We need a small twin-boom reconnaissance UAV for survey and search teams who work where there's no runway. They order one at a time, each with its own radio and paint, and I expect about 40 a year. It carries a zoom day camera and a thermal camera, 0.3 kg together, and has to look anywhere from the horizon ahead to straight down and hold the picture steady in a turn. I want 45 minutes in the air at about 20 m/s. It must weigh less than 25 kg ready to fly, span less than 3.4 m, and pack into pieces no longer than 1.7 m. Turns and gusts reach 2.5 g.

Customers already own the catapult. It throws 25 kg to 18 m/s in 4 m. Its two pushers are 690 mm apart and need 68 mm wide mouths with 30 mm corner radii. Two hold-down bars sit under the wing's leading edge, 930 mm apart, and a socket on the centreline takes a 16 mm stud 399 mm ahead of the pushers' faces. Their chargers and spares fix the drive at 44.4 V and 2.7 kW. It has to come down in a rough field 100 m across, with trees round it and a 5 m/s breeze. A landing may cost cheap parts if the crew can change them on the spot with one key. They must be able to kill the propeller from outside and by radio. Expect -10 to 45 °C, dust and the odd light shower.

We're a prototype workshop for plastics and light metal. We can't laminate, and there's no money for steel moulds. Two people build each aircraft. Aim for 9,000 euros in materials and bought parts, without the cameras.

**Design reasoning**

**Into and out of a small field**

The catapult sets the first load. Reaching 18 m/s in 4 m takes 18²/(2 × 4) = 40 m/s², about 4 g, so 25 kg needs 1,000 N, or 500 N at each pusher. The wing must then fly at 18 m/s. I take 1.07 m² and a lift coefficient of 1.4, which gives a stall at √(2 × 245/(1.225 × 1.07 × 1.4)) = 16.3 m/s with 25 kg. A chord of 400 mm over the centre, tapering outboard, gives that area in a span of 3.05 m.

For landing I compare a glide onto the belly with a parachute. With a lift-to-drag ratio of about 11, a glide over 10 m trees uses 110 m before it touches, so it doesn't fit the field. A bought 25 kg parachute brings the aircraft down at about 4.5 m/s. From 60 m up that takes 13 s, and the breeze carries it 67 m.

**Layout round a camera and two pushers**

The cameras want the nose, so the propeller goes behind. A single tail boom running straight aft would pass through the propeller's disc. Two booms pass outside it, and at 690 mm apart they stand directly under the pushers' slots. The 508 mm propeller clears each boom by 70 mm or more. The tailplane joins the fin tops and carries the only tail control. The aircraft turns by banking, so the fins need no rudders.

The battery sizes the fuselage. Its 100 × 102 mm section has corners up to 74 mm from the axis, so the tube is 160 mm outside with a 1.5 mm wall. The 5 kg pack lies well forward to balance motor, booms and tail. The parachute's bay is over the wing, and its bridle pulls on the saddle that bolts to the wing.

A camera ball under the belly would be the first thing to hit the ground when the legs fold. I put the turret in the nose instead, rolling about the flight axis and tilting inside that. Roll is endless through a slip ring, so it cancels the bank in a turn. At work the tilt runs from 20° up to 110° down.

**Skins without laminate**

Laminated skins are out, and the price aim rules out steel moulds. I form the large skins from 1 mm polycarbonate (1.1 mm on the booms) over simple tools and rout their edges. The fuselage tube is a 1.5 mm sheet of it, cut flat and rolled hot. Sintered nylon at 1.6 mm would weigh 1.6 kg/m² against 1.2. Polycarbonate is too soft to be the beam, so aluminium tubes carry the bending.

The main spar is 25 mm square with a 1.5 mm wall and a section modulus of 1,040 mm³. At 25 kg and 2.5 g the lift outboard of the fuselage bolts gives about 205 N m, ignoring the wing's own weight: 205,000/1,040 = 197 MPa, against 276 MPa yield for 6061-T6. A joiner, milled to the 9.5° dihedral, slides into both spars at each panel joint and takes one M5 bolt on each side.

Most ribs and frames, and the webs, are laser-cut birch plywood, which needs no moulds at 40 aircraft a year. Shapes that hold inserts, bosses or curved seats are sintered PA12: saddle, keel, boom roots, tips and control surfaces. Ahead of each slot a 20 mm nylon bolt rib backs the pusher, and a doubler 300 mm wide spreads the push into the lower skin. The saddle and boom roots locate on their front bosses. Their rear seats are slots 1.2 mm longer, because two sintered pieces won't agree over 165 mm.

Between the hatch and the wing's opening the tube narrows to two side strips. The nose puts about 65 N m there at 2.5 g. A spruce sill and a strut, 39 mm apart in height on each side, carry it as a couple of 65/(2 × 0.039) = 830 N. On 6 × 14 mm that is 10 MPa, against about 35 for spruce along the grain.

**What moves, and what turns it**

The motor is a bought 63 mm outrunner driving directly. At 7,000 rpm, 2.7 kW is at most 2,700/733 = 3.7 N m, its peak; it is rated at 2.6 N m. It draws 61 A through an 80 A fuse. It stands on an aluminium plate and four standoffs from the plywood motor frame, so the nylon tail cone is only a cowl.

For the turret I take 1.6 kg at a 45 mm radius of gyration. Reaching 120°/s in 0.05 s needs 0.00324 × 42 = 0.14 N m in roll, against 0.3 rated. The ball, at 0.8 kg and 35 mm, needs 0.04 N m against 0.1. Both motors drive without gears, so there is no backlash in the picture. Two 6805 bearings carry roll and two 6802 bearings carry tilt. A brass weight of 81 g balances the ball.

Each aileron is 684 mm long with a mean chord of 77 mm behind the hinge. At 20 m/s and full deflection I estimate 0.25 × 245 Pa × 0.052 m² × 0.077 m = 0.25 N m. The servo gives 1.0 N m for short times and perhaps 0.3 N m for long. Arm and horn are both 20 mm, so the surface follows the servo one to one. Over 25 °C the nylon grows 1.3 mm more than aluminium, and each end has a 2 mm gap.

The legs are 5 mm spring wire, cheap and bent without tooling. Steel springs back only from about 1 m/s, so under the parachute the legs bend for good. I accept that and make them spares. Clamps hold them with twelve M4 screws, all for one key; the front rod of each main leg just plugs into its boom.

**Wiring, building and service**

A fused tap from the battery feeds the power board, which makes separate rails for servos, turret with radio, and autopilot. Leads pass the parachute in conduits along the saddle. Keyed plugs mate as the panels, left boom and tailplane are pushed home. An arming plug on the left side cuts the motor circuit. By radio, the autopilot brakes the propeller and opens the parachute latch. A small backup battery keeps autopilot and latch alive.

Except for the motor frame, the fuselage's frames, tray and sills are built as one bare frame. The tube is sprung open at its seam, the frame slides in, and band clamps draw the tube shut on the glue. The drive goes in from behind, then the wing, booms, tailplane and panels are bolted on. Legs, turret, parachute and battery follow, and the propeller and the arming plug go on last. Battery, power board and autopilot are reached through the hatch, the radio through the nose collar.

**Against the brief**

- Mass: met on estimate at 21.5 kg of 25; the first aircraft must be weighed.
- Span and packing: met, at 3.05 m of 3.4, and 1.54 m of 1.7 for a boom, the longest piece.
- Cameras and view: met, with a 210 g day camera and a 30 g thermal one, and 20° up to 110° down. Steadiness is to be tested. Straight ahead, the camera looks along the roll axis and neither motor can take out yaw; the image correction this needs has to be worked out.
- Endurance: to be tested. Drag of 211 N/11 at 20 m/s, 65% drive efficiency and 50 W of electronics make 640 W; 85% of 644 Wh lasts 51 minutes.
- Drive: met, 44.4 V and 2.7 kW.
- Catapult: the interfaces are met, with slots 690 mm apart, 68 mm wide and with 30 mm corners, hooks 930 mm apart, and a 16 mm stud 399 mm ahead. Stall is 16.3 m/s at 25 kg, but 17.2 in air at 45 °C, against 18. That is too close for an assumed lift coefficient, which must be measured before a launch at full weight; the launch is to be tested.
- 2.5 g: the spar holds on paper; the whole wing is to be load-tested.
- Field landing: to be tested. How much of the descent's 25 × 4.5²/2 = 253 J the wire takes up before the booms touch has to be worked out first. The legs bend each time, but change with one key: met.
- Propeller stop: met, by plug and by radio.
- 45 °C: missed in the worst case. With every load at its peak and all servos stalled, I estimate up to 152 °C at the power board's converters, whose limit is 150 °C. The parachute's latch is fed through a MOSFET switched as a diode: at 2.5 A its 20 mΩ make 0.13 W, where a plain diode would make about 1.3 W at 0.5 V and reach 169 °C. Before the first flight the converters need an aluminium heat spreader. Its size and weight have to be worked out, and the board run at 45 °C under these same loads. At -10 °C the battery is to be tested.
- Dust and showers: missed at the turret, at the hatch's rear edge, at the parachute's lid and at the air scoops. The turret's base has a labyrinth and the windows are bonded. The chin opening faces up when parked, and at its back the ball lies 23 mm below the housing, so a wall behind and beside the opening reaches down to within 2 mm of the ball. That gap is still open, and so is the one round the rest of the ball. Foam strips close the hatch's sides and front, where the joint to the tube is up to 0.5 mm wide. Its rear edge has none, because it meets the parachute's lid, which must fly open. The lid's sides and rear edge, over the parachute and the speed controller, have none either. Before delivery the housing needs a soft lip right round the ball, the hatch's rear edge and the lid's sides and rear edge seals that leave the lid free, and the small vents in the hatch and the nose, which face up, a membrane each. The lip's drag must be measured against the tilt motor's 0.1 N m, and the picture's steadiness tested with the lip fitted. The scoops open forward, beside the speed controller and the turret's electronics; each needs a drained baffle with a filter, and the cooling worked out again. The model doesn't have the heat spreader, the lip, the seals round the lid, the membranes or the baffles yet.
- Price: not costed. Formed skins, sawn tubes, laser-cut plywood and wire legs serve it, but the parts list must be priced against 9,000 euros before the first order.
- Single orders: open. Each customer's radio must suit its shelf, 12 V supply and aerials, and the paint must not craze polycarbonate. The hours two people need per aircraft are still to be estimated.

design.py (build123d, millimetres) builds the pieces and their assembly, and ends with product, the parts list, where each made piece names the folder of its shop programs. Its other words: bodies: what moves as one, the first standing still; joins: how the copies of a body hold; joints: a tree, each at 0 in the pose drawn; stops: copies that meet at the end of a range; loops: pins that close a linkage; cables: drawn only; order: each copy with the way it comes from, and how far; show: about six seconds of the product at work; yearly: how many are made in a year; spec: the ratings, loads, sizes and flows of such a product; drives: what moves each axis; tools: tool points with their payload; balances: it walks, flies, swims or balances. Part 1 of 5:

FILE: design.py
"""Twin-boom reconnaissance UAV: low wing, electric pusher, roll-over-tilt nose turret, wire spring legs."""

import functools
import math

from build123d import *

# x points forward from the wing's leading edge, y along the left wing, z up from the tip of the nose leg.

# ---- general
AXIS_Z = 310  # height of the fuselage's axis
BOND, GLUE_LINE = 0.2, 0.1  # play of a glued seat across it, and on one face
EDGE_BREAK = 0.3  # on turned rims that a hand meets
DOWEL_PRESS, RING_PRESS, RING_SLIP, RING_GLUE = 0.02, 0.012, 0.01, 0.03  # interference of dowels and turning rings, play of clamped and of bonded rings
PLY, THICK_PLY = 3, 6
CLEAR = {2: 2.4, 2.5: 2.9, 3: 3.4, 4: 4.5, 5: 5.5, 6: 6.6, 8: 9}
PITCH = {2: 0.4, 2.5: 0.45, 3: 0.5, 4: 0.7, 5: 0.8, 8: 1.25, 10: 1.5}
TAPPING_PILOT = 1.7
LEAD_D, POWER_D, LEAD_HOLE = 3, 5.5, 8
CONNECTOR, SOCKET_LENGTH, PLUG_LENGTH, TONGUE, MATE_GAP = (14, 8), 12, 14, (11, 5, 5.5), 0.3  # these mate as the airframe's parts are pushed together

# ---- wing
WING_Z, CHORD, CENTRE_HALF = 228, 400, 505
CROWN, BELLY = 0.088, 0.04  # depth above and below the chord, as shares of it
EDGE = 0.5  # half the thickness of a trailing edge
SKIN, SEAM = 1.0, 0.09  # each half shell stops short of the parting plane by SEAM
DIHEDRAL, PANEL_SPAN, RAKE_AT = 9.5, 1034, 873
RAKE_LE, TIP_LE, TIP_TE, TIP_ROUND, TIP_WALL, TIP_PLUG = -35, -150, -310, 6, 1.6, 10
SPAR, SPAR_WALL, SPAR_X, SPAR_Z = 25, 1.5, -120, 8
REAR_SPAR_D, REAR_SPAR_X, REAR_SPAR_Z, TUBE_WALL = 16, -270, 6, 1
SPAR_HALF, PANEL_SPAR_FROM, PANEL_SPAR_TO = 503, 5, 871
JOINER, JOINER_REACH, JOINER_BOLT_AT = 21.7, 110, 60
DUCT_X, DUCT_D = -152, 14  # the leads' way through the ribs
DOWEL_X, DOWEL_Z, DOWEL_D = -320, 4, 6
BOLT_XS, BOLT_Y, BOLT_BOSS, BOLT_SEATS, BOLT_RIB = (-70, -235), 34, 14, (-4, 16), 20
BOSS_PLAY, BOLT_SLOTS = 0.4, (0, 1.2)  # the front boss locates; the rear seat is this much longer along the chord, for the nylon's scatter
CENTRE_RIB_Y, END_RIB_Y = 190, CENTRE_HALF - THICK_PLY / 2 - 1
PANEL_RIBS = {"root": (12.5, 9), "hinge": (292, THICK_PLY), "middle": (500, PLY), "outer": (690, PLY)}  # station, thickness
LEAD_SLOT = (-58, -22, 13)  # x from, x to, half width
NOTCH_WIDTH, NOTCH_END, DOUBLER_WIDTH, DOUBLER_END, DOUBLER, DOUBLER_BOND = 68, -302, 300, -286, 1.7, 0.25
HOOK_Y, HOOK_D, HOOK_Z, HOOK_BLOCK = 465, 4, 2.5, 12
HOOK = [(-84, 22), (-84, HOOK_Z, 8), (9, HOOK_Z, 8), (9, -27, 8), (-20, -30)]
NOSE_STRIP = (1.3, 3, 7)  # corners of the strips that back the leading edges' seams, behind the nose
PANEL_VENT = (-251, -231, 521.5, 530.5)
RECEIVER_AT, RECEIVER_TILT, RECEIVER, RECEIVER_FLANGE, RECEIVER_PCD, RECEIVER_DEPTH = (-205, -260), 6, (42, 12), (62, 2), 53, 2.5  # far from motors, radio and battery leads

# ---- control surfaces: each frame has its origin on the hinge line at the pushrod, y along the hinge
AILERON_FROM, AILERON_TO, AILERON_HINGE_Z = (-290, 300), (-245, 983), 3.8
AILERON_NOSE, AILERON_CHORD, AILERON_LINK = (11.4, 9.2), (84, 69), 70
AILERON_SWEEP = math.degrees(math.atan2(AILERON_TO[0] - AILERON_FROM[0], AILERON_TO[1] - AILERON_FROM[1]))
AILERON_ENDS = (-AILERON_LINK, round(math.dist(AILERON_FROM, AILERON_TO)) - AILERON_LINK)
AILERON_MIDDLE = sum(AILERON_ENDS) / 2
FLAP_WALL, FLAP_RIB, FLAP_GAP, HINGE_ROD, HINGE_BORE, HINGE_LUG = 1.0, 3, 2, 3, 3.3, 6  # the end gaps take the nylon's growth from -20 to 55 C
BUSH, BUSH_SEAT, ROD_EYE = (4.5, 3.05, 5), 4.6, 3.03  # the hinges' bushes are bonded in line on their rod, so a surface has under half a degree of play
LUG_PLAY, SHROUD, ROD_PLAY, ROD_SCREW = 0.45, 0.7, 0.3, 2.2  # a skin ends at the share SHROUD of the nose's radius
ARM, PUSHROD, ROD_END_REACH, ROD_END_THREAD = 20, 70, 15, 7  # arm and horn are equal, so a surface follows its servo one to one
LINK_Y, LINK_PLATE, SERVO_FACE_Y = 2.1, 3, 8.5
ARM_TOP, ARM_HUB, ARM_WIDTH = SERVO_FACE_Y - LINK_Y, 8.6, 6.6
AILERON_SERVO_Z, ELEVATOR_SERVO_Z = -7, -2
SERVO_CASE, SERVO_LUGS, SERVO_LEAD, SPLINE_D, SPLINE = (-7, 23, 10, 32), ((27, -16), (8, -36)), (17, -32), 6, 4.4
WINDOW, LID_SCREWS = (49, 107, -21, 55), ((55, -15), (101, -15), (55, 49), (101, 49))
BLISTER_HALF, BLISTER_FROM, BLISTER_TO = 11, -38, 102
HORN = [(4.5, -24.5, 4.4), (4.5, -17, 4), (-3, -12, 4), (-6, -4), (-6, 1, 1), (-24, 1, 1), (-24, -4), (-13, -6, 6), (-4, -24.5, 4.4)]

# ---- booms and fins
BOOM_Y, BOOM_WALL, BOOM_HALF, BOOM_END_HALF = 345, 1.1, 22, 16
BOOM_FRONT, BOOM_NOSE, BOOM_RAKE, BOOM_NOSE_R = -80, (-22, 222), 0.3, 18
BOOM_FLOOR, BOOM_END_FLOOR, BOOM_TOP, BOOM_END_TOP, PYLON_TOP, PYLON = 128.5, 116, 187, 162, 240, (-215, -325)
ELBOW_X, ELBOW_R, HEEL_R = -1290, 22, 12
FIN_TOP, FIN_TOP_LE, FIN_TOP_TE, FIN_ROOT_LE, FIN_ROOT_TE, FIN_HALF = 462, -1373, -1561, -1312, -1546, (13.5, 11)
BOOM_TUBE_D, BOOM_TUBE_Z, BOOM_TUBE, ROOT_END = 25, 145, (-1280, -210), -275
SKID, SKID_HALF = [(-1476, 117), (-1481, 112, 6), (-1537, 111.5, 6), (-1544, 119), (-1508, 119)], 4  # its cheeks drop toward the front, where the keel widens, and so keep a land of 1
SKID_RELIEF = (2.4, 1)  # width and depth of the groove that clears the shells' seam
FIN_SCREW_XS, FIN_DUCT_X, FIN_SPAR_X, FIN_WEB_X, FIN_RIB_Z = (-1394, -1496), -1450, -1394, -1480, 450
FIN_SOCKET, FIN_KNEE_Z, FIN_KEEL, FIN_NOSE_STRIP, FIN_TRIM, TAIL_PILOT = 45, 215, (-1525, 123), 8, 2, (18, 12, 13)

# ---- tailplane: its frame lies at the middle of the leading edge
TAIL_X, TAIL_Z, TAIL_CHORD, TAIL_DEPTH, TAIL_HALF, TAIL_TIP = -1362, 475, 234, 12, 330, 360
TAIL_SPAR_X, TAIL_RIB_Y, ELEVATOR_X, ELEVATOR_NOSE, ELEVATOR_BAY, ELEVATOR_LINK_Y = -50, 130, -174, 6.8, 305, 40

# ---- legs: corners of each wire as (x, z, radius)
LEG_D, LEG_PITCH = 5, 5.05
NOSE_PAD_Z, MAIN_PAD_Z, NOSE_PAD_XS, MAIN_PAD_X, LEG_SOCKET_Z = 223, 121, (279, 369), -133, 180
BRACKET, BRACKET_SCREWS, SLIT = (42, 22, 10), ((-12, 6.5), (12, 6.5)), 1
CAP, CAP_GAP, CAP_SLANT, CAP_SCREWS = 7, 0.25, 5.5, [(x, y) for x in (-3, 14) for y in (-6.5, 6.5)]
TANG_X, TANG, TANG_R = -15, 24, 10  # each nose rod ends in a tang that stands in the keel, so that the leg cannot turn in its clamps
NOSE_REAR_TANG, NOSE_FRONT_TANG = ([(x + TANG_X, NOSE_PAD_Z + TANG), (x + TANG_X, NOSE_PAD_Z, TANG_R)] for x in NOSE_PAD_XS)
NOSE_FRONT_ROD = [*NOSE_FRONT_TANG, (402, NOSE_PAD_Z, 10), (389, 150, 80), (312, 46, 200), (180, 8, 250), (44, 3.4)]
NOSE_REAR_ROD = [*NOSE_REAR_TANG, (312, NOSE_PAD_Z, 10), (301, 112, 70), (264, 54, 110), (180, 8 + LEG_PITCH, 200), (44, 3.4 + LEG_PITCH)]
MAIN_FRONT_ROD = [(-66, LEG_SOCKET_Z), (-24, LEG_SOCKET_Z, 10), (-30, 116, 60), (-120, 49, 150), (-220, 28, 400), (-361, 30)]
MAIN_REAR_ROD = [(-154, MAIN_PAD_Z), (-95, MAIN_PAD_Z, 10), (-122, 72, 45), (-174, 46, 120), (-238, 28.3 + LEG_PITCH, 300), (-361, 30 + LEG_PITCH)]
NOSE_ARCH_R, MAIN_ARCH_R, ARCH_TAIL, BINDING, TIE, TIE_PITCH = 32, 15.5, 17, 8, 4, 9

# ---- fuselage: z counts from its axis
BODY_R, BODY_WALL, BODY_FROM, BODY_TO = 80, 1.5, -400, 420
INSIDE_R = BODY_R - BODY_WALL - GLUE_LINE
HATCH_RIM, HATCH_FRONT, COVER_GAP = 3, 330, 0.5  # a rim is an angle above level
LID_RIM, HATCH_BACK, LID_SWING = 42, -25, 2  # the lid's front edge leans by LID_SWING to swing clear
RIDGE_TOP, RIDGE_HALF, RIDGE_R, RIDGE_RAMP = 91, 34, 7, (237, 290)
HATCH_SCREW_XS, HATCH_SCREW_ANGLE, HATCH_WASHER, EAR = (234, -20), 30, (14, 4.3, 1), 12
HATCH_VENT, NOSE_VENT, CATCH_NOTCH = (92, 122, 4), (369, 123, 3), (416.5, 197, 211)  # x, angle from the left side, diameter or second angle
LID_HINGE, LID_KNUCKLE, LID_PIN = (-399.5, 88), 3.5, 58
NOSE_FRAME_X, BATTERY_FRAME_X, BULKHEAD_X, REAR_FRAME_X, MOTOR_FRAME_X = 336, 91, -23.5, -339, -397
SILL, SILL_Y, BULKHEAD = (6, 14), 75, 4
TRAY, TRAY_Z, KEEL, KEEL_TOP, KEEL_HALF = (14, NOSE_FRAME_X + THICK_PLY / 2, 50), -48, (72, 402), -62, 14
FLOOR_Z, FLOOR, SADDLE_WALL, WAY_Y, WAY_Z, WAY_D = -42, 3, 3.8, 64, -18, 14
CONDUIT_Y, CONDUIT_Z, CONDUIT_WALL = 64, (-22.5, -8.7), 1.5  # keeps the leads out of the parachute's bay
BATTERY, BATTERY_X, STRAP_XS = (230, 100, 102), 212, (150, 290)
STACK_X, STACK, STACK_HOLES, LOW_SPACER, HIGH_SPACER, BOARD = 50, (64, 96), (54, 86), 6, 30, 1.6
RADIO, RADIO_Z, FUSE_AT, ESC, ESC_Z, ESC_SCREWS = (56, 76, 18), 5, (0, 23), (84, 46, 22), 26, 60
LATCH_Z, LATCH_FACE_X = 52, -27
LUG_X, FAIRING_D, FAIRING_Z, LUG_D, LUG_LENGTH = 97, 72, -89, 16, 14
TOP_AERIAL_X, LOW_AERIAL_X, AERIAL_HOLE = 373, -426, 6.5
ARMING_AT, ARMING_D, PITOT_AT, PITOT_D = (48, -16), 20, (352, 22), 6  # x and angle above level, on the left side
INLETS, INLET_X, INLET_ANGLE, INLET_MOUTH = (-24, 204), (-386, -350), 24, (-340, 17, 94)  # cooling air; a mouth has its x, half width and radius
COLLAR_FROM, COLLAR_TO, COLLAR_BORE, COLLAR_SCREW_X, COLLAR_SCREW_ANGLES = 405, 447, 152, 439, (39, 141, 219, 321)

# ---- tail cone and propeller: rows are (x, half width, bottom, top, share of the raised back); the drive's z counts aft from the motor's foot
CONE = [(-400, 80, -80, 80, 1), (-425, 78, -76, 81, 0.8), (-452, 72, -66, 81, 0.5), (-480, 64, -55, 78, 0.2), (-510, 54, -42, 70, 0), (-537, 43, -30, 59, 0), (-559, 30, -18, 42, 0)]
RIDGE_ANGLE, RIDGE_SIDE = 63.5, [(35, 79), (34, 86), (29.5, 90.4), (21, 91), (11, 91)]
CONE_WALL, CONE_FLANGE, CONE_SCREW_R, CONE_SCREW_ANGLES, CONE_OPENING = 1.8, 9, 68, (45, 135, 211, 329), 128
CONE_LIP, CONE_MOUTH = 2.4, 56.5  # more wall on the inside where the cone closes steeply to the spinner, and the bore that blunts this lip
THRUST_Z, MOTOR_X, MOTOR_PLATE_D, MOTOR_PLATE, PLATE_PCD, MOTOR_PCD, BELL_PCD = 13, -478, 100, 3, 86, 32, 30
STANDOFF, STANDOFF_THREAD = BODY_FROM - MOTOR_X - MOTOR_PLATE, 14  # the motor stands on the motor frame, and the cone is only its cowl
MOTOR_D, MOTOR_LENGTH, SHAFT_D, ADAPTER_SEAT, ADAPTER_END, DRIVE_PIN_R = 63, 60, 10, 87, 128, 8
BACKPLATE, PROP_HUB, PROP_POSE, PROP_PITCH = 4, 22, 38, 305
BLADE = [(12, 22, 0.6), (35, 35, 0.28), (70, 41, 0.17), (120, 42, 0.12), (180, 34, 0.1), (232, 21, 0.09), (254, 9, 0.1)]  # radius, chord, thickness share
SPINNER = [(33, 88.5), (31, 110), (25.3, 134), (16.5, 160), (9, 176), (4.6, 183)]
SPINNER_WALL, SPINNER_SEAT = 1.6, 148

# ---- turret: x of each face on the roll axis
# The turret is drawn parked. At work it is rolled by 180 degrees: the chin's opening then faces the ground, and the thermal camera swings ahead of the tilt axis.
TURRET_R, TURRET_WALL, TURRET_FROM, BALL_X, BALL_HALF, TILT_POSE = 66.5, 1.8, 458.8, 602, 38, 11
TILT_UP, TILT_DOWN = 110, 20  # from level, as parked
BASE_FROM, BASE_WEB, BASE_SHOULDER, BASE_TO = 432, (446, 450), 458, 462.2
LABYRINTH = 0.8  # the housing's rim runs this clear of the base's lip, and nothing rubs
SPINDLE_PCD, SPINDLE_BORE, STATOR_X, ROLL_BEARING_XS, SPINDLE_END = 44, 12.6, 459, (474, 488), 503
HUB_FROM, HUB_DISC, HUB_FLOOR, HUB_TO, HUB_PCD, HUB_WINDOW = 457, (463, 473), 470, 494, 46, (41, 58, 23)
HOUSING_SCREW_X, HOUSING_SCREW_ANGLE, CHEEK_SCREW, SLOT_FROM, CHIN_FROM = 468, 30, (553, 30), 581, 550
BREATHER_AT, BREATHER = (571, 235), (14, 10)  # x and angle; head and shank
BRIDGE, BRIDGE_HEIGHT, FORK_Y, FORK, FORK_R, FORK_SCREW_X, FORK_SCREW_Z = (494, 511), 46, 40, 6, 36, 503, 14
STOP_R, STOP_SWING, ROLL_ENCODER_R = 27, 68, 49  # the roll encoder's sensor lies under the outer edge of its magnet ring
FRAME_HALF, FRAME_DEPTH, FRAME_TOP, SHELL_SCREW, TRUNNION_SCREW = 33, 16, 39, (26, 32), 12
DAY_CAMERA, THERMAL_Z, FACET_X, WINDOW_D, HOOD_D, HOOD = (46, -26, 52), -48, 60, 46, 18, (26, 48)
HOOD_LIP = (54, 16, 4)  # a spot that blunts the lip where the hood's seat runs out of the ball: angle below the line of sight, diameter, depth
TRIM_ANGLE, TRIM, TRIM_FROM = 144, (22, 25), 39  # the weight that balances the ball: from the line of sight; diameter and length; from the axis
BELLY_COVER, BELLY_COVER_Z, BELLY_SCREWS = (475, 556), -75, ((492, 9), (539, 9))
GIMBAL_BOARD, GIMBAL_HOLES, GIMBAL_SPACER, ENCODER_BOARD, ENCODER_HOLES, ENCODER_SPACER = 88, 76, 10, (24, 22), 16, 3

UP, DOWN, FORE, AFT, LEFT, RIGHT = (0, 0, 1), (0, 0, -1), (1, 0, 0), (-1, 0, 0), (0, 1, 0), (0, -1, 0)
CUT, KEEP = Mode.SUBTRACT, Mode.INTERSECT


# ================================================================ drawing aids
def sin(degrees):
    return math.sin(math.radians(degrees))


def cos(degrees):
    return math.cos(math.radians(degrees))


def mix(a, b, share):
    return a + (b - a) * share


def ease(a, b, share):
    share = min(max(share, 0), 1)
    return mix(a, b, share * share * (3 - 2 * share))


def at(origin, z=UP, x=None):
    return Location(Plane(origin, x_dir=x, z_dir=z))


def spot(place, point=(0, 0, 0)):
    return (place * Pos(*point)).position


def heading(place, way):
    return spot(place, way) - place.position


def right(place):
    """The same place on the right side, for a piece that is symmetric about its own XZ plane or mirrored about it."""
    flip = lambda v: (v.X, -v.Y, v.Z)
    return at(flip(place.position), flip(heading(place, UP)), flip(heading(place, FORE)))


def both(*places):
    return [*places, *map(right, places)]


def across(x):
    """The plane of a fuselage frame: its x is the aircraft's y, its y is up."""
    return Plane((x, 0, 0), x_dir=LEFT, z_dir=FORE)


def radial(x, angle, r):
    """A place on the fuselage with z outward; the angle rises from level on the left side."""
    return at((x, r * cos(angle), r * sin(angle)), (0, cos(angle), sin(angle)), FORE)


def ring_of(d, count=4, start=45):
    return [(d / 2 * cos(start + 360 * k / count), d / 2 * sin(start + 360 * k / count)) for k in range(count)]


def corners_of(length, width):
    return [(i * length / 2, j * width / 2) for i in (-1, 1) for j in (-1, 1)]


def bend(before, corner, after, r):
    """Start, middle and end of the arc that rounds a corner."""
    a, b = (before - corner).normalized(), (after - corner).normalized()
    half = math.radians(a.get_angle(b)) / 2
    return corner + a * (r / math.tan(half)), corner + (a + b).normalized() * (r / math.sin(half) - r), corner + b * (r / math.tan(half))


def trace(corners, closed=False):
    """Lines and arcs through corners (x, y) or (x, y, radius)."""
    points = [Vector(*c[:2]) for c in corners]
    arcs = [bend(points[k - 1], p, points[(k + 1) % len(points)], c[2]) if len(c) > 2 else (p, None, p) for k, (p, c) in enumerate(zip(points, corners))]
    edges = []
    for k, (start, middle, end) in enumerate(arcs):
        if middle is not None:
            edges.append(Edge.make_three_point_arc(start, middle, end))
        following = arcs[(k + 1) % len(arcs)][0]
        if (closed or k < len(arcs) - 1) and (following - end).length > 1e-6:
            edges.append(Edge.make_line(end, following))
    return Wire(edges)


def outline(corners, plane=Plane.XY):
    return plane * Face(trace(corners, closed=True))


def oblong(x0, x1, y0, y1, r=0):
    return [(*p, r) if r else p for p in ((x0, y0), (x1, y0), (x1, y1), (x0, y1))]


def prism(corners, plane, start, end, mode=Mode.ADD):
    extrude(outline(corners, plane.offset(start)), end - start, dir=plane.z_dir, mode=mode)


def block(x0, x1, y0, y1, z0, z1, mode=Mode.ADD, r=0):
    prism(oblong(x0, x1, y0, y1, r), Plane.XY, z0, z1, mode)


def boss(start, way, d, length, mode=Mode.ADD):
    add(Solid.make_cylinder(d / 2, length, Plane(start, z_dir=way)), mode=mode)


def hole(start, way, d, depth):
    boss(start, way, d, depth, CUT)


def turned(profile, mode=Mode.ADD):
    """A half section (radius, z), revolved about z."""
    revolve(outline(profile, Plane.XZ), Axis.Z, mode=mode)


def wire_of(corners, d):
    """A bent wire in the XZ plane."""
    path = Plane.XZ * trace(corners)
    with BuildPart() as part:
        with BuildSketch(Plane(path @ 0, z_dir=path % 0)):
            Circle(d / 2)
        sweep(path=path)
    return part.part


def tube_of(d, bore, length, start=0):
    with BuildPart() as part:
        with BuildSketch(Plane.XY.offset(start)):
            Circle(d / 2)
            if bore:
                Circle(bore / 2, mode=CUT)
        extrude(amount=length)
    return part.part


def mirrored(piece):
    with BuildPart() as part:
        add(piece.mirror(Plane.XZ))
    return part.part


# ================================================================ frames of the main groups
BODY = Pos(0, 0, AXIS_Z)
WING = Pos(0, 0, WING_Z)
PANEL = Location((0, CENTRE_HALF, WING_Z), (DIHEDRAL, 0, 0))
AILERON_IN_PANEL = Location((*AILERON_FROM, AILERON_HINGE_Z), (0, 0, -AILERON_SWEEP)) * Pos(0, AILERON_LINK, 0)
AILERON = PANEL * AILERON_IN_PANEL
BOOM = Pos(0, BOOM_Y, 0)
TAIL = Pos(TAIL_X, 0, TAIL_Z)
ELEVATOR_IN_TAIL = Pos(ELEVATOR_X, ELEVATOR_LINK_Y, 0)
ELEVATOR = TAIL * ELEVATOR_IN_TAIL
DRIVE_IN_BODY = at((MOTOR_X, 0, THRUST_Z), AFT, RIGHT)
DRIVE = BODY * DRIVE_IN_BODY
ROTOR = DRIVE * Rot(0, 0, -PROP_POSE)
ROLL = BODY * Location(across(0))
BALL = BODY * Location((BALL_X, 0, 0), (0, TILT_POSE, 0))


# ================================================================ aerofoils
def fullness(s):
    """NACA four-digit thickness at a share of the chord, 1 at its greatest."""
    return 2.969 * math.sqrt(s) - 1.26 * s - 3.516 * s**2 + 2.843 * s**3 - 1.036 * s**4


def foil_side(y, nose, chord, depth, inset=0.0, until=1.0):
    """One side of a section from the nose aft, moved inward by inset; a negative depth gives the underside."""
    points, sign = [], math.copysign(1, depth)
    for k in range(15):
        s = until * (k / 14) ** 2
        rise = abs(depth) * (fullness(s + 1e-7) - fullness(s)) / 1e-7
        normal = Vector(rise, 0, sign * chord).normalized() if k else Vector(FORE)
        points.append(Vector(nose - chord * s, y, depth * fullness(s) + sign * EDGE * s) - normal * inset)
    return points


def curve(points):
    return Edge.make_spline(points, parameters=list(range(len(points))))


def foil(y, nose, chord, above, below, inset=0.0, until=1.0):
    top, bottom = (foil_side(y, nose, chord, depth, inset, until) for depth in (above, -below))
    return Wire([curve(top), Edge.make_line(top[-1], bottom[-1]), curve(bottom[::-1])])


def half_foil(station, side, inset):
    """One side of a section with a drafted skirt past the chord plane: the outside of a skin, or its form."""
    y, nose, chord, above, below = station
    points = foil_side(y, nose, chord, above if side > 0 else -below, inset, 1 - 0.3 * inset / chord)
    skirt = [points[-1], Vector(points[-1].X - 1.5, y, -8 * side), Vector(points[0].X + 1.5, y, -8 * side), points[0]]
    return Wire([curve(points), *Wire.make_polygon(skirt, close=False).edges()])


def centre_station(y):
    return y, 0, CHORD, CROWN * CHORD, BELLY * CHORD


def panel_station(y, raked=False):
    nose = mix(RAKE_LE, TIP_LE, (y - RAKE_AT) / (PANEL_SPAN - RAKE_AT)) if raked else RAKE_LE * y / RAKE_AT
    chord = nose - mix(-CHORD, TIP_TE, y / PANEL_SPAN)
    return y, nose, chord, CROWN * chord, BELLY * chord


def tail_station(y):
    return y, 0, TAIL_CHORD, TAIL_DEPTH, TAIL_DEPTH


def lifting_body(station, start, end, inset=0.0, until=1.0):
    return Solid.make_loft([foil(*station(y), inset, until) for y in (start, end)], ruled=True)


def half_body(station, start, end, side, inset):
    return Solid.make_loft([half_foil(station(y), side, inset) for y in (start, end)], ruled=True)


def skin(station, start, end, side):
    add(half_body(station, start, end, side, 0))
    add(half_body(station, start - 1, end + 1, side, SKIN), mode=CUT)
    split(bisect_by=Plane.XY.offset(side * SEAM), keep=Keep.TOP if side > 0 else Keep.BOTTOM)


def rib_face(station, tail_x):
    """A rib's outline in its sketch, from the nose to tail_x."""
    _, nose, chord, above, below = station
    return Plane.XZ.to_local_coords(Face(foil(0, nose, chord, above, below, SKIN + GLUE_LINE, (nose - tail_x) / chord)))


def surface_z(station, x, side):
    _, nose, chord, above, below = station
    s = (nose - x) / chord
    return side * ((above if side > 0 else below) * fullness(s) + EDGE * s)


def lightening(station, x0, x1, margin=8):
    """A window in a rib between two stations of the chord."""
    low, high = ([(x, surface_z(station, x, side) - side * margin, 3) for x in (x0, x1)] for side in (-1, 1))
    return outline([*low, *high[::-1]])


def spar_cutout():
    with Locations((SPAR_X, SPAR_Z)):
        Rectangle(SPAR + BOND, SPAR + BOND, mode=CUT)


def round_cutout(x, y, d):
    with Locations((x, y)):
        Circle(d / 2, mode=CUT)


def nose_cutout(nose=0):
    add(outline(oblong(nose - NOSE_STRIP[-1] - GLUE_LINE, nose + 1, -30, 30)), mode=CUT)


def connector_outline(x=0, y=0, play=BOND):
    length, width = CONNECTOR
    return oblong(x - (length + play) / 2, x + (length + play) / 2, y - (width + play) / 2, y + (width + play) / 2)


def nose_section(station):
    """A strip that lies behind the leading edge, against both skins, as (z, x) from the nose."""
    _, _, chord, above, below = station
    sides = []
    for depth in (above, -below):
        points = foil_side(0, 0, chord, depth, SKIN + GLUE_LINE, 0.05)
        spans = [next((a, b) for a, b in zip(points, points[1:]) if b.X <= -back) for back in NOSE_STRIP]
        sides.append([(round(mix(a.Z, b.Z, (a.X + back) / (a.X - b.X)), 1), -back) for (a, b), back in zip(spans, NOSE_STRIP)])
    return [*sides[0], *sides[1][::-1]]


def nose_strip(station, half):
    with BuildPart() as part:
        prism(nose_section(station), Plane.ZX, -half, half)
    return part.part


# ================================================================ centre wing
def notch(y, margin=0.0):
    """The launcher's slot in the trailing edge."""
    half = NOTCH_WIDTH / 2 + margin
    return [(-CHORD - 20, y - half), (NOTCH_END + margin, y - half, 30 + margin), (NOTCH_END + margin, y + half, 30 + margin), (-CHORD - 20, y + half)]


BOLT_STATIONS = [(x, side * y) for y in (BOLT_Y, BOOM_Y) for side in (1, -1) for x in BOLT_XS]
NOTCH_WALL = 1.6


def centre_skin_cuts(side):
    """What is routed from a centre skin: outlines, and holes as (x, y, diameter)."""
    shapes = [notch(y, NOTCH_WALL + BOND) for y in (BOOM_Y, -BOOM_Y)]
    holes = [(x, y, BOLT_BOSS + 1) for x, y in BOLT_STATIONS]
    if side > 0:
        shapes.append(oblong(*LEAD_SLOT[:2], -LEAD_SLOT[2], LEAD_SLOT[2], 5))
        shapes += [oblong(-4, 16, y - 3.4, y + 3.4, 3.2) for y in (HOOK_Y, -HOOK_Y)]
        holes.append((*RECEIVER_AT, RECEIVER_FLANGE[0] + 1))
    else:
        holes += [(DUCT_X, BOOM_Y, 17), *[(SPAR_X, y, 12) for y in CENTRE_SPAR_BOLTS]]
    return shapes, holes


def routed(shapes, holes, plane=Plane.XY):
    for corners in shapes:
        prism(corners, plane, -60, 60, CUT)
    for x, y, d in holes:
        hole(plane.from_local_coords((x, y, -60)), plane.z_dir, d, 120)


def make_centre_skin(side):
    with BuildPart() as part:
        skin(centre_station, -CENTRE_HALF, CENTRE_HALF, side)
        routed(*centre_skin_cuts(side))
    return part.part


def box_spar(start, end, bolts):
    with BuildPart() as part:
        with BuildSketch(Plane.XZ.offset(-start)):
            Rectangle(SPAR, SPAR)
            Rectangle(SPAR - 2 * SPAR_WALL, SPAR - 2 * SPAR_WALL, mode=CUT)
        extrude(amount=start - end)
        for y in bolts:
            hole((0, y, 0), DOWN, CLEAR[5], SPAR)
    return part.part


CENTRE_SPAR_BOLTS = [side * (CENTRE_HALF - JOINER_BOLT_AT) for side in (1, -1)]


def make_centre_spar():
    return box_spar(-SPAR_HALF, SPAR_HALF, CENTRE_SPAR_BOLTS)


CENTRE_STRIP_HALF = HOOK_Y - HOOK_BLOCK / 2 - BOND


def make_centre_nose_strip():
    return nose_strip(centre_station(0), CENTRE_STRIP_HALF)


def make_rear_spar():
    return tube_of(REAR_SPAR_D, REAR_SPAR_D - 2 * TUBE_WALL, 2 * SPAR_HALF, -SPAR_HALF)


def centre_rib(thickness, end):
    station = centre_station(0)
    with BuildPart() as part:
        with BuildSketch(Plane.XZ):
            add(rib_face(station, -382))
            spar_cutout()
            round_cutout(REAR_SPAR_X, REAR_SPAR_Z, REAR_SPAR_D + BOND)
            for x0, x1 in ((-98, -36), (-250, -172)):
                add(lightening(station, x0, x1), mode=CUT)
            if end:  # the panel's dowel and the aileron's socket pass at the dihedral angle
                with Locations((DUCT_X, SPAR_Z / cos(DIHEDRAL) + (END_RIB_Y - CENTRE_HALF) * math.tan(math.radians(DIHEDRAL)))):
                    Rectangle(CONNECTOR[0] + BOND, CONNECTOR[1] + 1.4, mode=CUT)
                with Locations((DOWEL_X, DOWEL_Z / cos(DIHEDRAL) + (END_RIB_Y - CENTRE_HALF + DOWEL_Z * sin(DIHEDRAL)) * math.tan(math.radians(DIHEDRAL)) - 0.1)):
                    SlotOverall(DOWEL_D + 1.5, DOWEL_D + 0.3, rotation=90, mode=CUT)
            else:
                round_cutout(DUCT_X, SPAR_Z, DUCT_D)
                nose_cutout()
        extrude(amount=thickness / 2, both=True)
    return part.part


def make_centre_rib():
    return centre_rib(PLY, False)


def make_end_rib():
    return centre_rib(THICK_PLY, True)


def make_bolt_rib():
    """Carries two M6 bolts: the boss of the saddle or the boom enters one counterbore, the bolt's head the other. Over a boom its tail backs the launcher's slot."""
    station = centre_station(0)
    with BuildPart() as part:
        with BuildSketch(Plane.XZ):
            add(rib_face(station, NOTCH_END + NOTCH_WALL + GLUE_LINE))
            spar_cutout()
            round_cutout(REAR_SPAR_X, REAR_SPAR_Z, REAR_SPAR_D + BOND)
            round_cutout(DUCT_X, SPAR_Z, DUCT_D + 8)
            nose_cutout()
            for x0, x1, margin in ((-56, -12, 4.5), (-103, -84, 4.5), (-221, -168, 4.5)):
                add(lightening(station, x0, x1, margin), mode=CUT)
        extrude(amount=BOLT_RIB / 2, both=True)
        prism(connector_outline(DUCT_X), Plane.XY, -30, SPAR_Z, CUT)
        for x, slot in zip(BOLT_XS, BOLT_SLOTS):
            for z, d, depth in ((-30, CLEAR[6], 70), (BOLT_SEATS[0], BOLT_BOSS + BOSS_PLAY, -30), (BOLT_SEATS[1], BOLT_BOSS + BOSS_PLAY, 30)):
                with BuildSketch(Plane((x, 0, z))):
                    if slot:
                        SlotCenterToCenter(slot, d)
                    else:
                        Circle(d / 2)
                extrude(amount=depth, mode=CUT)
    return part.part


JOINER_KINK = -SPAR_Z * math.tan(math.radians(DIHEDRAL / 2))  # where the two spars' axes meet, from the panel joint


def along_joiner(distance, height):
    """A point of the joiner's face, from the kink: inboard of it level, outboard at the dihedral."""
    angle = DIHEDRAL * (distance > 0)
    return distance * cos(angle) - height * sin(angle), distance * sin(angle) + height * cos(angle)


JOINER_BOLTS = (-JOINER_BOLT_AT - JOINER_KINK, JOINER_BOLT_AT + JOINER_KINK)
JOINER_WINDOWS = ((-102, -70), (-49, -22), (22, 49), (70, 102))


def joiner_outline():
    half, lead = JOINER / 2, 1
    nose = lambda sign: [along_joiner(sign * (JOINER_REACH - back), sign * up) for back, up in ((3, -half), (0, lead - half), (0, half - lead), (3, half))]
    mitre = half * math.tan(math.radians(DIHEDRAL / 2))
    return [*nose(-1), (mitre, -half), *nose(1), (-mitre, half, 10)]


def joiner_windows():
    return [[(*along_joiner(d, h), 4.5) for d, h in oblong(start, end, -6, 6)] for start, end in JOINER_WINDOWS]


def joiner_threads():
    """Mouth and direction of the two M5 holes."""
    ends = [[Vector(*along_joiner(distance, side * JOINER / 2), -JOINER / 2) for side in (-1, 1)] for distance in JOINER_BOLTS]
    return [(low, (high - low).normalized()) for low, high in ends]


def make_wing_joiner():
    """Slides into both spars and is held by a bolt in each."""
    with BuildPart() as part:
        with BuildSketch():
            add(outline(joiner_outline()))
            for window in joiner_windows():
                add(outline(window), mode=CUT)
        extrude(amount=-JOINER)
        for start, way in joiner_threads():
            hole(start - way, way, 5, JOINER + 2)
    return part.part


def make_slot_doubler():
    """Lines the launcher's slot and spreads its push under the trailing edge."""
    half = DOUBLER_WIDTH / 2
    with BuildPart() as part:
        with BuildSketch(Plane.XY.offset(-30)):
            with BuildLine():
                nose = EllipticalCenterArc((DOUBLER_END - 55, 0), 55, half, start_angle=-90, arc_size=180)
                Polyline(nose @ 1, (1 - CHORD, half), (1 - CHORD, -half), nose @ 0)
            make_face()
        extrude(amount=29.4)
        add(lifting_body(centre_station, -half - 2, half + 2, -DOUBLER_BOND), mode=CUT)
        add(lifting_body(centre_station, -half - 3, half + 3, -DOUBLER_BOND - DOUBLER), mode=KEEP)
        with BuildPart() as lining:
            add(lifting_body(centre_station, -half, half, -0.6, 0.996))
            prism(notch(0, NOTCH_WALL), Plane.XY, -30, 30, KEEP)
        prism(notch(0), Plane.XY, -40, 40, CUT)
    return part.part


def make_hook_block():
    """A nose rib on the spar. The hook is laid into its side, and bears on it with its tail."""
    station = centre_station(0)
    with BuildPart() as part:
        with BuildSketch(Plane.XZ):
            add(rib_face(station, SPAR_X - SPAR / 2 - 7))
            spar_cutout()
            add(lightening(station, -72, -24, 4) & outline(oblong(-90, 0, HOOK_Z + 6, 40)), mode=CUT)
        extrude(amount=HOOK_BLOCK / 2, both=True)
        groove = Plane.XZ * Face(trace([*HOOK[:2], (2, HOOK_Z)]).offset_2d((HOOK_D + BOND) / 2))
        extrude(Pos(0, -(HOOK_D + BOND) / 2, 0) * groove, HOOK_BLOCK, dir=LEFT, mode=CUT)
    return part.part


def make_launch_hook():
    """Holds the wing on the launcher's cradle, with 270 N before it yields. The launcher pushes in the slots of the trailing edge."""
    return wire_of(HOOK, HOOK_D)


RECEIVER_IN_WING = Location((*RECEIVER_AT, surface_z(centre_station(0), RECEIVER_AT[0], 1)), (0, -RECEIVER_TILT, 0)) * Pos(0, 0, -RECEIVER_DEPTH)
RECEIVER_SCREWS = ring_of(RECEIVER_PCD, 3, 60)


def make_receiver_seat():
    """Bonded under the upper skin; the satellite receiver is screwed into it from above."""
    y = RECEIVER_AT[1]
    with BuildPart() as part:
        boss((0, 0, -6.5), UP, RECEIVER_FLANGE[0] + 12, 12)
        add(RECEIVER_IN_WING.inverse() * lifting_body(centre_station, y - 50, y + 50, SKIN + GLUE_LINE, 0.9), mode=KEEP)
        hole((0, 0, 0), UP, RECEIVER_FLANGE[0] + 0.6, 10)
        hole((0, 0, 0), DOWN, RECEIVER[0] + 0.6, 10)
        for x, y in RECEIVER_SCREWS:
            hole((x, y, 0), DOWN, TAPPING_PILOT, 10)
    return part.part


# ================================================================ outer panels, drawn for the left side
def aileron_share(y):
    return (y - AILERON_ENDS[0]) / (AILERON_ENDS[1] - AILERON_ENDS[0])


def aileron_nose(y):
    return mix(*AILERON_NOSE, aileron_share(y))


def moved(corners, place):
    return [(*tuple(spot(place, (*c[:2], 0)))[:2], *c[2:]) for c in corners]


def root_trim(side):
    """The inboard edge of a panel's skin, which meets the centre skin in an upright plane."""
    points = foil_side(0, *panel_station(0)[1:3], side * CHORD * (CROWN if side > 0 else BELLY), SKIN * (side < 0))
    edge = [(p.X, p.Z * math.tan(math.radians(DIHEDRAL)) + 0.6) for p in points]
    return [(8, -16), (8, edge[0][1]), *edge[1:], (-CHORD - 8, edge[-1][1]), (-CHORD - 8, -16)][::-1]


def panel_skin_cuts(side):
    start, end = AILERON_ENDS[0] - FLAP_GAP, AILERON_ENDS[1]
    bay = [(-120, start), (aileron_nose(start) / 2, start, 4.2), (aileron_nose(end) / 2, end), (-120, end)]
    shapes, holes = [root_trim(side), moved(bay, AILERON_IN_PANEL)], []
    if side < 0:
        shapes += [moved(oblong(*WINDOW, 6), AILERON_IN_PANEL), oblong(*PANEL_VENT, 4.4)]
        holes.append((SPAR_X, JOINER_BOLT_AT, 12))
    return shapes, holes


PANEL_SKIN_FROM = -4


@functools.cache
def make_panel_skin(side):
    with BuildPart() as part:
        skin(panel_station, PANEL_SKIN_FROM, RAKE_AT - BOND, side)
        routed(*panel_skin_cuts(side))
    return part.part


def make_panel_spar():
    return box_spar(PANEL_SPAR_FROM, PANEL_SPAR_TO, (JOINER_BOLT_AT,))


PANEL_STRIP = (PANEL_RIBS["root"][0] + PANEL_RIBS["root"][1] / 2 + 0.5, RAKE_AT - TIP_PLUG - 0.5)
PANEL_STRIP_HALF, PANEL_SWEEP = (PANEL_STRIP[1] - PANEL_STRIP[0]) / 2, math.degrees(math.atan2(-RAKE_LE, RAKE_AT))


def make_panel_nose_strip():
    return nose_strip(panel_station(RAKE_AT), PANEL_STRIP_HALF)


def hinge_x(y):
    return mix(AILERON_FROM[0], AILERON_TO[0], (y - AILERON_FROM[1]) / (AILERON_TO[1] - AILERON_FROM[1]))


WEB_X = AILERON_NOSE[0] + 1.5  # the rear web's aft face, ahead of the hinge line


def make_panel_rib(name):
    y, thickness = PANEL_RIBS[name]
    station, short = panel_station(y + thickness / 2), y > AILERON_FROM[1]
    tail = hinge_x(y + thickness / 2) + WEB_X + PLY + 0.15 if short else station[1] - station[2] + 18
    with BuildPart() as part:
        with BuildSketch(Plane.XZ):
            add(rib_face(station, tail))
            spar_cutout()
            add(lightening(station, -96, station[1] - 32, 8 if short else 10), mode=CUT)
            add(lightening(station, max(tail + 12, -255), -142 if short else -174, 7 if short else 10), mode=CUT)
            if name == "root":
                add(outline(connector_outline(DUCT_X, SPAR_Z)), mode=CUT)
                round_cutout(DOWEL_X, DOWEL_Z, DOWEL_D + 0.1)
            else:
                nose_cutout(station[1])
            if name == "hinge":
                round_cutout(DUCT_X, SPAR_Z, DUCT_D + 2)
        extrude(amount=thickness / 2, both=True)
    return part.part


RIB_BUSH, TIP_BUSH = at((0, AILERON_ENDS[0] - 5.5, 0), LEFT), at((0, AILERON_ENDS[1] + FLAP_GAP, 0), RIGHT)  # in the aileron's frame
HINGE_RIB_SEAT = Pos(0, -PANEL_RIBS["hinge"][0], 0) * AILERON_IN_PANEL * RIB_BUSH * Pos(0, 0, 1)


def bush_seat(place, depth=BUSH[2]):
    hole(place.position, heading(place, DOWN), BUSH_SEAT, depth)


def make_hinge_rib():
    """The bush's seat is drilled along the swept hinge line."""
    with BuildPart() as part:
        add(make_panel_rib("hinge"))
        bush_seat(HINGE_RIB_SEAT, THICK_PLY + 1)
    return part.part


AILERON_WEB = (-73.5, 490)  # its ends along the hinge line


def web_edge(y, side):
    """Height of the aileron web's edge at a station of the hinge line, inside the skin."""
    places = [spot(AILERON_IN_PANEL, (x, y, 0)) for x in (WEB_X, WEB_X + PLY)]
    return side * (min(abs(surface_z(panel_station(p.Y), p.X, side)) for p in places) - SKIN - 0.15) - AILERON_HINGE_Z


def make_aileron_web():
    stations = [mix(*AILERON_WEB, k / 2) for k in range(3)]
    with BuildPart() as part:
        with BuildSketch(Plane.YZ):
            Polygon(*[(y, web_edge(y, -1)) for y in stations], *[(y, web_edge(y, 1)) for y in stations[::-1]], align=None)
        extrude(amount=PLY)
    return part.part


def hinge_lug(reach, nose):
    """The middle bearing of a control surface, bonded to the rear web."""
    with BuildPart() as part:
        with BuildSketch(Plane.XZ):
            add(outline([(reach, -nose + 1.5), (reach, nose - 1.5), (-4, 3.5, 3.4), (-4, -3.5, 3.4)]))
            Circle(BUSH_SEAT / 2, mode=CUT)
        extrude(amount=HINGE_LUG / 2, both=True)
        block(reach - 1, reach, -12, 12, 1.5 - nose, nose - 1.5)
    return part.part


def make_aileron_lug():
    return hinge_lug(WEB_X, AILERON_NOSE[1])


AILERON_ROD, ELEVATOR_ROD_HALF = (AILERON_ENDS[0] - 10.7, AILERON_ENDS[1] + 20), TAIL_HALF + 14
AILERON_ROD_SCREW = AILERON_IN_PANEL * Pos(0, AILERON_ROD[1] + ROD_PLAY + ROD_SCREW / 2, 5.8)
ELEVATOR_ROD_SCREW = Pos(ELEVATOR_X, ELEVATOR_ROD_HALF + ROD_PLAY + ROD_SCREW / 2, 4.7)


def rod_screw_hole(seat):
    """For a screw across the bore, behind the end of a hinge rod."""
    hole(seat.position, DOWN, TAPPING_PILOT, 10.5)
    hole(seat.position, UP, 4.8, 10)


def make_rod_stop():
    """Closes the hinge rib's hole on its inboard side."""
    with BuildPart() as part:
        with BuildSketch(Plane.XZ):
            Circle(6)
        extrude(amount=PLY / 2, both=True)
    return part.part


@functools.cache
def make_wing_tip():
    last, inner = PANEL_SPAN - TIP_ROUND, (RAKE_AT + 2, PANEL_SPAN - 14)
    raked = lambda y: panel_station(y, raked=True)
    _, nose, chord, above, below = raked(PANEL_SPAN)
    room = lambda y, x, c, a, b: foil(y, x - 2.5, c - 2.5, a - TIP_WALL, b - TIP_WALL, 0, (x - 4.5 - hinge_x(y) - WEB_X) / c)
    with BuildPart() as part:
        add(Solid.make_loft([foil(*raked(RAKE_AT)), foil(*raked(last)), foil(PANEL_SPAN, nose - 5, chord - 7, above * 0.6, below * 0.2)], ruled=True))
        with BuildSketch(Plane.XZ.offset(-RAKE_AT)):
            add(rib_face(panel_station(RAKE_AT), hinge_x(RAKE_AT) + WEB_X))
        extrude(amount=TIP_PLUG)
        add(Solid.make_loft([room(*raked(y)) for y in inner], ruled=True), mode=CUT)
        prism(moved(oblong(-120, WEB_X - 1, 0, AILERON_ENDS[1] + FLAP_GAP), AILERON_IN_PANEL), Plane.XY, -30, 40, CUT)
        prism(oblong(SPAR_X - SPAR / 2 - 0.1, SPAR_X + SPAR / 2 + 0.1, SPAR_Z - SPAR / 2 - 0.1, SPAR_Z + SPAR / 2 + 0.1), Plane.XZ, -PANEL_SPAR_TO - 0.1, -RAKE_AT + 20, CUT)
        for x0, x1 in ((-102, -56), (-215, -138)):
            extrude(Plane.XZ.offset(-RAKE_AT - 4) * lightening(panel_station(RAKE_AT), x0, x1, 5), TIP_PLUG + 6, dir=RIGHT, mode=CUT)
        hole(spot(AILERON_IN_PANEL, (0, AILERON_ENDS[1], 0)), heading(AILERON_IN_PANEL, LEFT), HINGE_BORE, 70)
        bush_seat(AILERON_IN_PANEL * TIP_BUSH)
        rod_screw_hole(AILERON_ROD_SCREW)
    return part.part


# ================================================================ control surfaces and their linkages
def flap_section(y, nose, chord, drop, inset=0.0):
    """A round nose on the hinge line and two flat sides to the trailing edge, which lies lower by drop."""
    r, share = nose - inset, 1 - 1.25 * inset / nose
    tail = [Vector(-chord * share, y, -drop * share + side * EDGE) for side in (1, -1)]
    return Wire([Edge.make_three_point_arc((0, y, -r), (r, y, 0), (0, y, r)), *Wire.make_polygon([(0, y, r), *tail, (0, y, -r)], close=False).edges()])


def flap(section, start, end, ribs):
    """A hollow surface with ribs at (station, thickness), not yet bored for the hinge rod and for the powder to leave."""
    add(Solid.make_loft([section(start), section(end)], ruled=True))
    faces = [y + side * thickness / 2 for y, thickness in ribs for side in (-1, 1)]
    for a, b in zip(faces[1::2], faces[2::2]):
        add(Solid.make_loft([section(a, FLAP_WALL), section(b, FLAP_WALL)], ruled=True), mode=CUT)


POWDER_X, POWDER_D, LUG_NOTCH = -17, 5, HINGE_LUG / 2 + LUG_PLAY


def flap_bushes(start, end, joint):
    return [at((0, start + LUG_NOTCH * (start == joint), 0), RIGHT), at((0, end - LUG_NOTCH * (end == joint), 0), LEFT)]


def jointed_flap(section, nose, start, end, joint, horn_y=None, spigot=False):
    """Half of a surface. At the joint its nose is notched for the middle bearing, and a spigot locates the other half."""
    ends = [(y, 2 * (FLAP_RIB + 4 * (y == joint))) for y in (start, end)]
    inner = [(mix(start, end, k / 4), 1.2) for k in (1, 2, 3)]
    if horn_y is not None:
        inner = [rib for rib in inner if abs(rib[0] - horn_y) > 25] + [(horn_y, LINK_PLATE + 5)]
    with BuildPart() as part:
        flap(section, start, end, sorted(ends + inner))
        for place in flap_bushes(start, end, joint):
            boss(place.position, heading(place, DOWN), BUSH_SEAT + 3, BUSH[2] + 1.5)
            bush_seat(place)
        hole((0, start - 1, 0), LEFT, HINGE_BORE, end - start + 2)
        hole((POWDER_X - 13, start - 1, -0.12 * nose * (nose > 8)), LEFT, 4, end - start + 2)
        block(-6, nose + 1, joint - LUG_NOTCH, joint + LUG_NOTCH, -nose - 1, nose + 1, CUT)
        way = LEFT if joint == end else RIGHT
        if spigot:
            boss((POWDER_X, joint, 0), way, POWDER_D, 5)
        else:
            hole((POWDER_X, joint, 0), -Vector(way), POWDER_D + BOND, 5.5)
        if horn_y is not None:
            block(-24.1, -1.9, horn_y - LINK_PLATE / 2 - 0.1, horn_y + LINK_PLATE / 2 + 0.1, -nose - 1, -3, CUT)
            block(-24.1, -5.2, horn_y - LINK_PLATE / 2 - 0.1, horn_y + LINK_PLATE / 2 + 0.1, -4, 1.1, CUT)
    return part.part


HORN_Y = LINK_Y + LINK_PLATE / 2

AILERON_HALVES = [(AILERON_ENDS[0], AILERON_MIDDLE, AILERON_MIDDLE), (AILERON_MIDDLE, AILERON_ENDS[1], AILERON_MIDDLE)]  # start, end, joint


def aileron_section(y, inset=0.0):
    return flap_section(y, aileron_nose(y), mix(*AILERON_CHORD, aileron_share(y)), AILERON_HINGE_Z, inset)


@functools.cache
def make_inner_aileron():
    return jointed_flap(aileron_section, AILERON_NOSE[0], *AILERON_HALVES[0], HORN_Y, spigot=True)


@functools.cache
def make_outer_aileron():
    return jointed_flap(aileron_section, AILERON_NOSE[0], *AILERON_HALVES[1])


def make_aileron_rod():
    return tube_of(HINGE_ROD, 0, AILERON_ROD[1] - AILERON_ROD[0])


def make_horn():
    with BuildPart() as part:
        with BuildSketch(Plane.XZ):
            add(outline(HORN))
            round_cutout(0, -ARM, 2.5)
        extrude(amount=LINK_PLATE / 2, both=True)
    return part.part


PUSHROD_D, PUSHROD_THREAD, PUSHROD_LENGTH = 3, ROD_END_THREAD + 4, PUSHROD - 2 * (ROD_END_REACH - ROD_END_THREAD)


def make_pushrod():
    return tube_of(PUSHROD_D, 0, PUSHROD_LENGTH)


def servo_x(z):
    return math.sqrt(PUSHROD**2 - z**2)


def servo_place(z):
    return at((servo_x(z), SERVO_FACE_Y, z), RIGHT, FORE)


BAYS = {"aileron": (AILERON_IN_PANEL, panel_station, AILERON_SERVO_Z, aileron_nose(0)), "elevator": (ELEVATOR_IN_TAIL, tail_station, ELEVATOR_SERVO_Z, ELEVATOR_NOSE)}


def bay_body(bay, inset):
    """The lifting surface round a servo, in the control surface's frame."""
    place, station, _, _ = BAYS[bay]
    y = place.position.Y
    return place.inverse() * lifting_body(station, y - 50, y + 90, inset, 0.9 if inset > 0 else 1)


def bay_skin_z(bay, x, y):
    place, station, _, _ = BAYS[bay]
    p = spot(place, (x, y, 0))
    return surface_z(station(p.Y), p.X, -1) - p.Z


def lid_seat_z(bay, x, y):
    return round(bay_skin_z(bay, x, y) + 4.5, 1)


def servo_screws(z):
    return [spot(servo_place(z), (x, 0, along)) for x, along in SERVO_LUGS]


@functools.cache
def make_servo_box(bay):
    """Bonded inside the lower skin; the servo's lugs and the lid are screwed to it."""
    z = BAYS[bay][2]
    x0, x1, y0, y1 = WINDOW
    roof = z + SERVO_CASE[2] / 2 + 0.6
    with BuildPart() as part:
        block(x0 - 6, x1 + 6, y0 - 6, y1 + 6, -30, roof + 1.4, r=10)
        add(bay_body(bay, SKIN + GLUE_LINE), mode=KEEP)
        block(x0, x1, y0, y1, -30, roof, CUT, r=6)
        for x, y in LID_SCREWS:
            seat = lid_seat_z(bay, x, y)
            block(x - 4 - 3 * (x < 70), x + 4 + 3 * (x > 70), y - 4 - 3 * (y < 0), y + 4 + 3 * (y > 0), seat, roof + 0.5)
            hole((x, y, seat), UP, TAPPING_PILOT, 20)
        for p in servo_screws(z):
            boss((p.X, p.Y, z + 1), UP, 6.4, roof - z)
            hole((p.X, p.Y, z), UP, TAPPING_PILOT, 20)
        hole((servo_x(z) + SERVO_LEAD[0], y1 - 2, z), LEFT, LEAD_HOLE + 2, 10)
    return part.part


def blister(z, inset):
    """The boat-shaped cover over arm, pushrod and horn."""
    deep = z - ARM - 6.6
    rows = [(BLISTER_FROM + 5 * inset, 3, -ARM - 2.5), (-20, 7.5, -ARM - 6), (0, BLISTER_HALF - 1, -ARM - 7.5), (30, BLISTER_HALF, mix(-ARM - 7, deep, 0.5)),
            (60, BLISTER_HALF, deep), (80, BLISTER_HALF - 0.5, deep), (94, 8, deep + 7), (BLISTER_TO - 1.5 * inset, 3.5, z - 9)]
    sections = []
    for x, half, bottom in rows:
        half, bottom = half - inset, bottom + inset
        sections.append(outline([(0.5 - half, 3 + inset), (0.5 - half, bottom, half * 0.75), (0.5 + half, bottom, half * 0.75), (0.5 + half, 3 + inset)], across(x)).outer_wire())
    return Solid.make_loft(sections)


@functools.cache
def make_servo_lid(bay):
    _, _, z, nose = BAYS[bay]
    x0, x1, y0, y1 = WINDOW
    with BuildPart() as part:
        add(blister(z, 0))
        add(bay_body(bay, -0.5), mode=CUT)
        prism([(14, 5), (14, -nose - 1), (0, -nose - 1.2), (-60, -nose - 1.2 - 60 * math.tan(math.radians(20))), (-60, 5)], Plane.XZ, -20, 20, CUT)
        with BuildPart() as plate:
            block(x0 + 0.5, x1 - 0.5, y0 + 0.5, y1 - 0.5, -30, z - 4, r=5.5)
            add(bay_body(bay, -0.7), mode=KEEP)
            add(bay_body(bay, 0.7), mode=CUT)
        add(blister(z, 1.1), mode=CUT)
        for x, y in LID_SCREWS:
            seat, outside = lid_seat_z(bay, x, y), bay_skin_z(bay, x, y)
            boss((x, y, outside), UP, 7.4, seat - outside)
            hole((x, y, seat), DOWN, 2.4, 10)
            hole((x, y, seat - 1.5), DOWN, 4.8, 10)
    return part.part


# ================================================================ tailplane
TAIL_SKIN_END = ELEVATOR_X + SHROUD * ELEVATOR_NOSE
TAIL_WEB_X = ELEVATOR_NOSE + 1.5
TAIL_PLUG = 6


def tail_skin_cuts(side):
    bay = [(-TAIL_CHORD - 20, -ELEVATOR_BAY), (TAIL_SKIN_END, -ELEVATOR_BAY, 2.1), (TAIL_SKIN_END, ELEVATOR_BAY, 2.1), (-TAIL_CHORD - 20, ELEVATOR_BAY)]
    return [bay, moved(oblong(*WINDOW, 6), ELEVATOR_IN_TAIL)][:2 if side < 0 else 1], []


def make_tail_skin(side):
    with BuildPart() as part:
        skin(tail_station, BOND - TAIL_HALF, TAIL_HALF - BOND, side)
        routed(*tail_skin_cuts(side))
    return part.part


TAIL_SPAR_HALF = TAIL_HALF + 12


def make_tail_spar():
    return tube_of(REAR_SPAR_D, REAR_SPAR_D - 2 * TUBE_WALL, 2 * TAIL_SPAR_HALF, -TAIL_SPAR_HALF)


TAIL_STRIP_HALF = TAIL_HALF - TAIL_PLUG - BOND


def make_tail_nose_strip():
    return nose_strip(tail_station(0), TAIL_STRIP_HALF)


def make_tail_rib():
    with BuildPart() as part:
        with BuildSketch(Plane.XZ):
            add(rib_face(tail_station(0), ELEVATOR_X + TAIL_WEB_X + PLY))
            round_cutout(TAIL_SPAR_X, 0, REAR_SPAR_D + BOND)
            add(lightening(tail_station(0), -140, -72, 5.5), mode=CUT)
            nose_cutout()
        extrude(amount=PLY / 2, both=True)
    return part.part


def make_elevator_web():
    with BuildPart() as part:
        with BuildSketch(Plane.YZ):
            Rectangle(2 * (TAIL_HALF - TAIL_PLUG - BOND), 2 * round(surface_z(tail_station(0), ELEVATOR_X + TAIL_WEB_X, 1) - SKIN - 0.15, 1))
        extrude(amount=PLY)
    return part.part


def make_elevator_lug():
    return hinge_lug(TAIL_WEB_X, ELEVATOR_NOSE - 0.5)


TAIL_ROUNDING = ((11, 0, 1), (6, 3, 0.92), (2, 10, 0.7), (0, 21, 0.35))  # from the tip, behind the leading edge, share of the depth
TAIL_MATE_Z, TAIL_TIP_BUSH = FIN_TOP - TAIL_PILOT[2] - MATE_GAP, at((ELEVATOR_X, TAIL_HALF, 0), RIGHT)


def tail_pilot(x, y, play=0.0):
    length, width = TAIL_PILOT[0] + play, TAIL_PILOT[1] + play
    return oblong(x - length / 2, x + length / 2, y - width / 2, y + width / 2, 1.5)
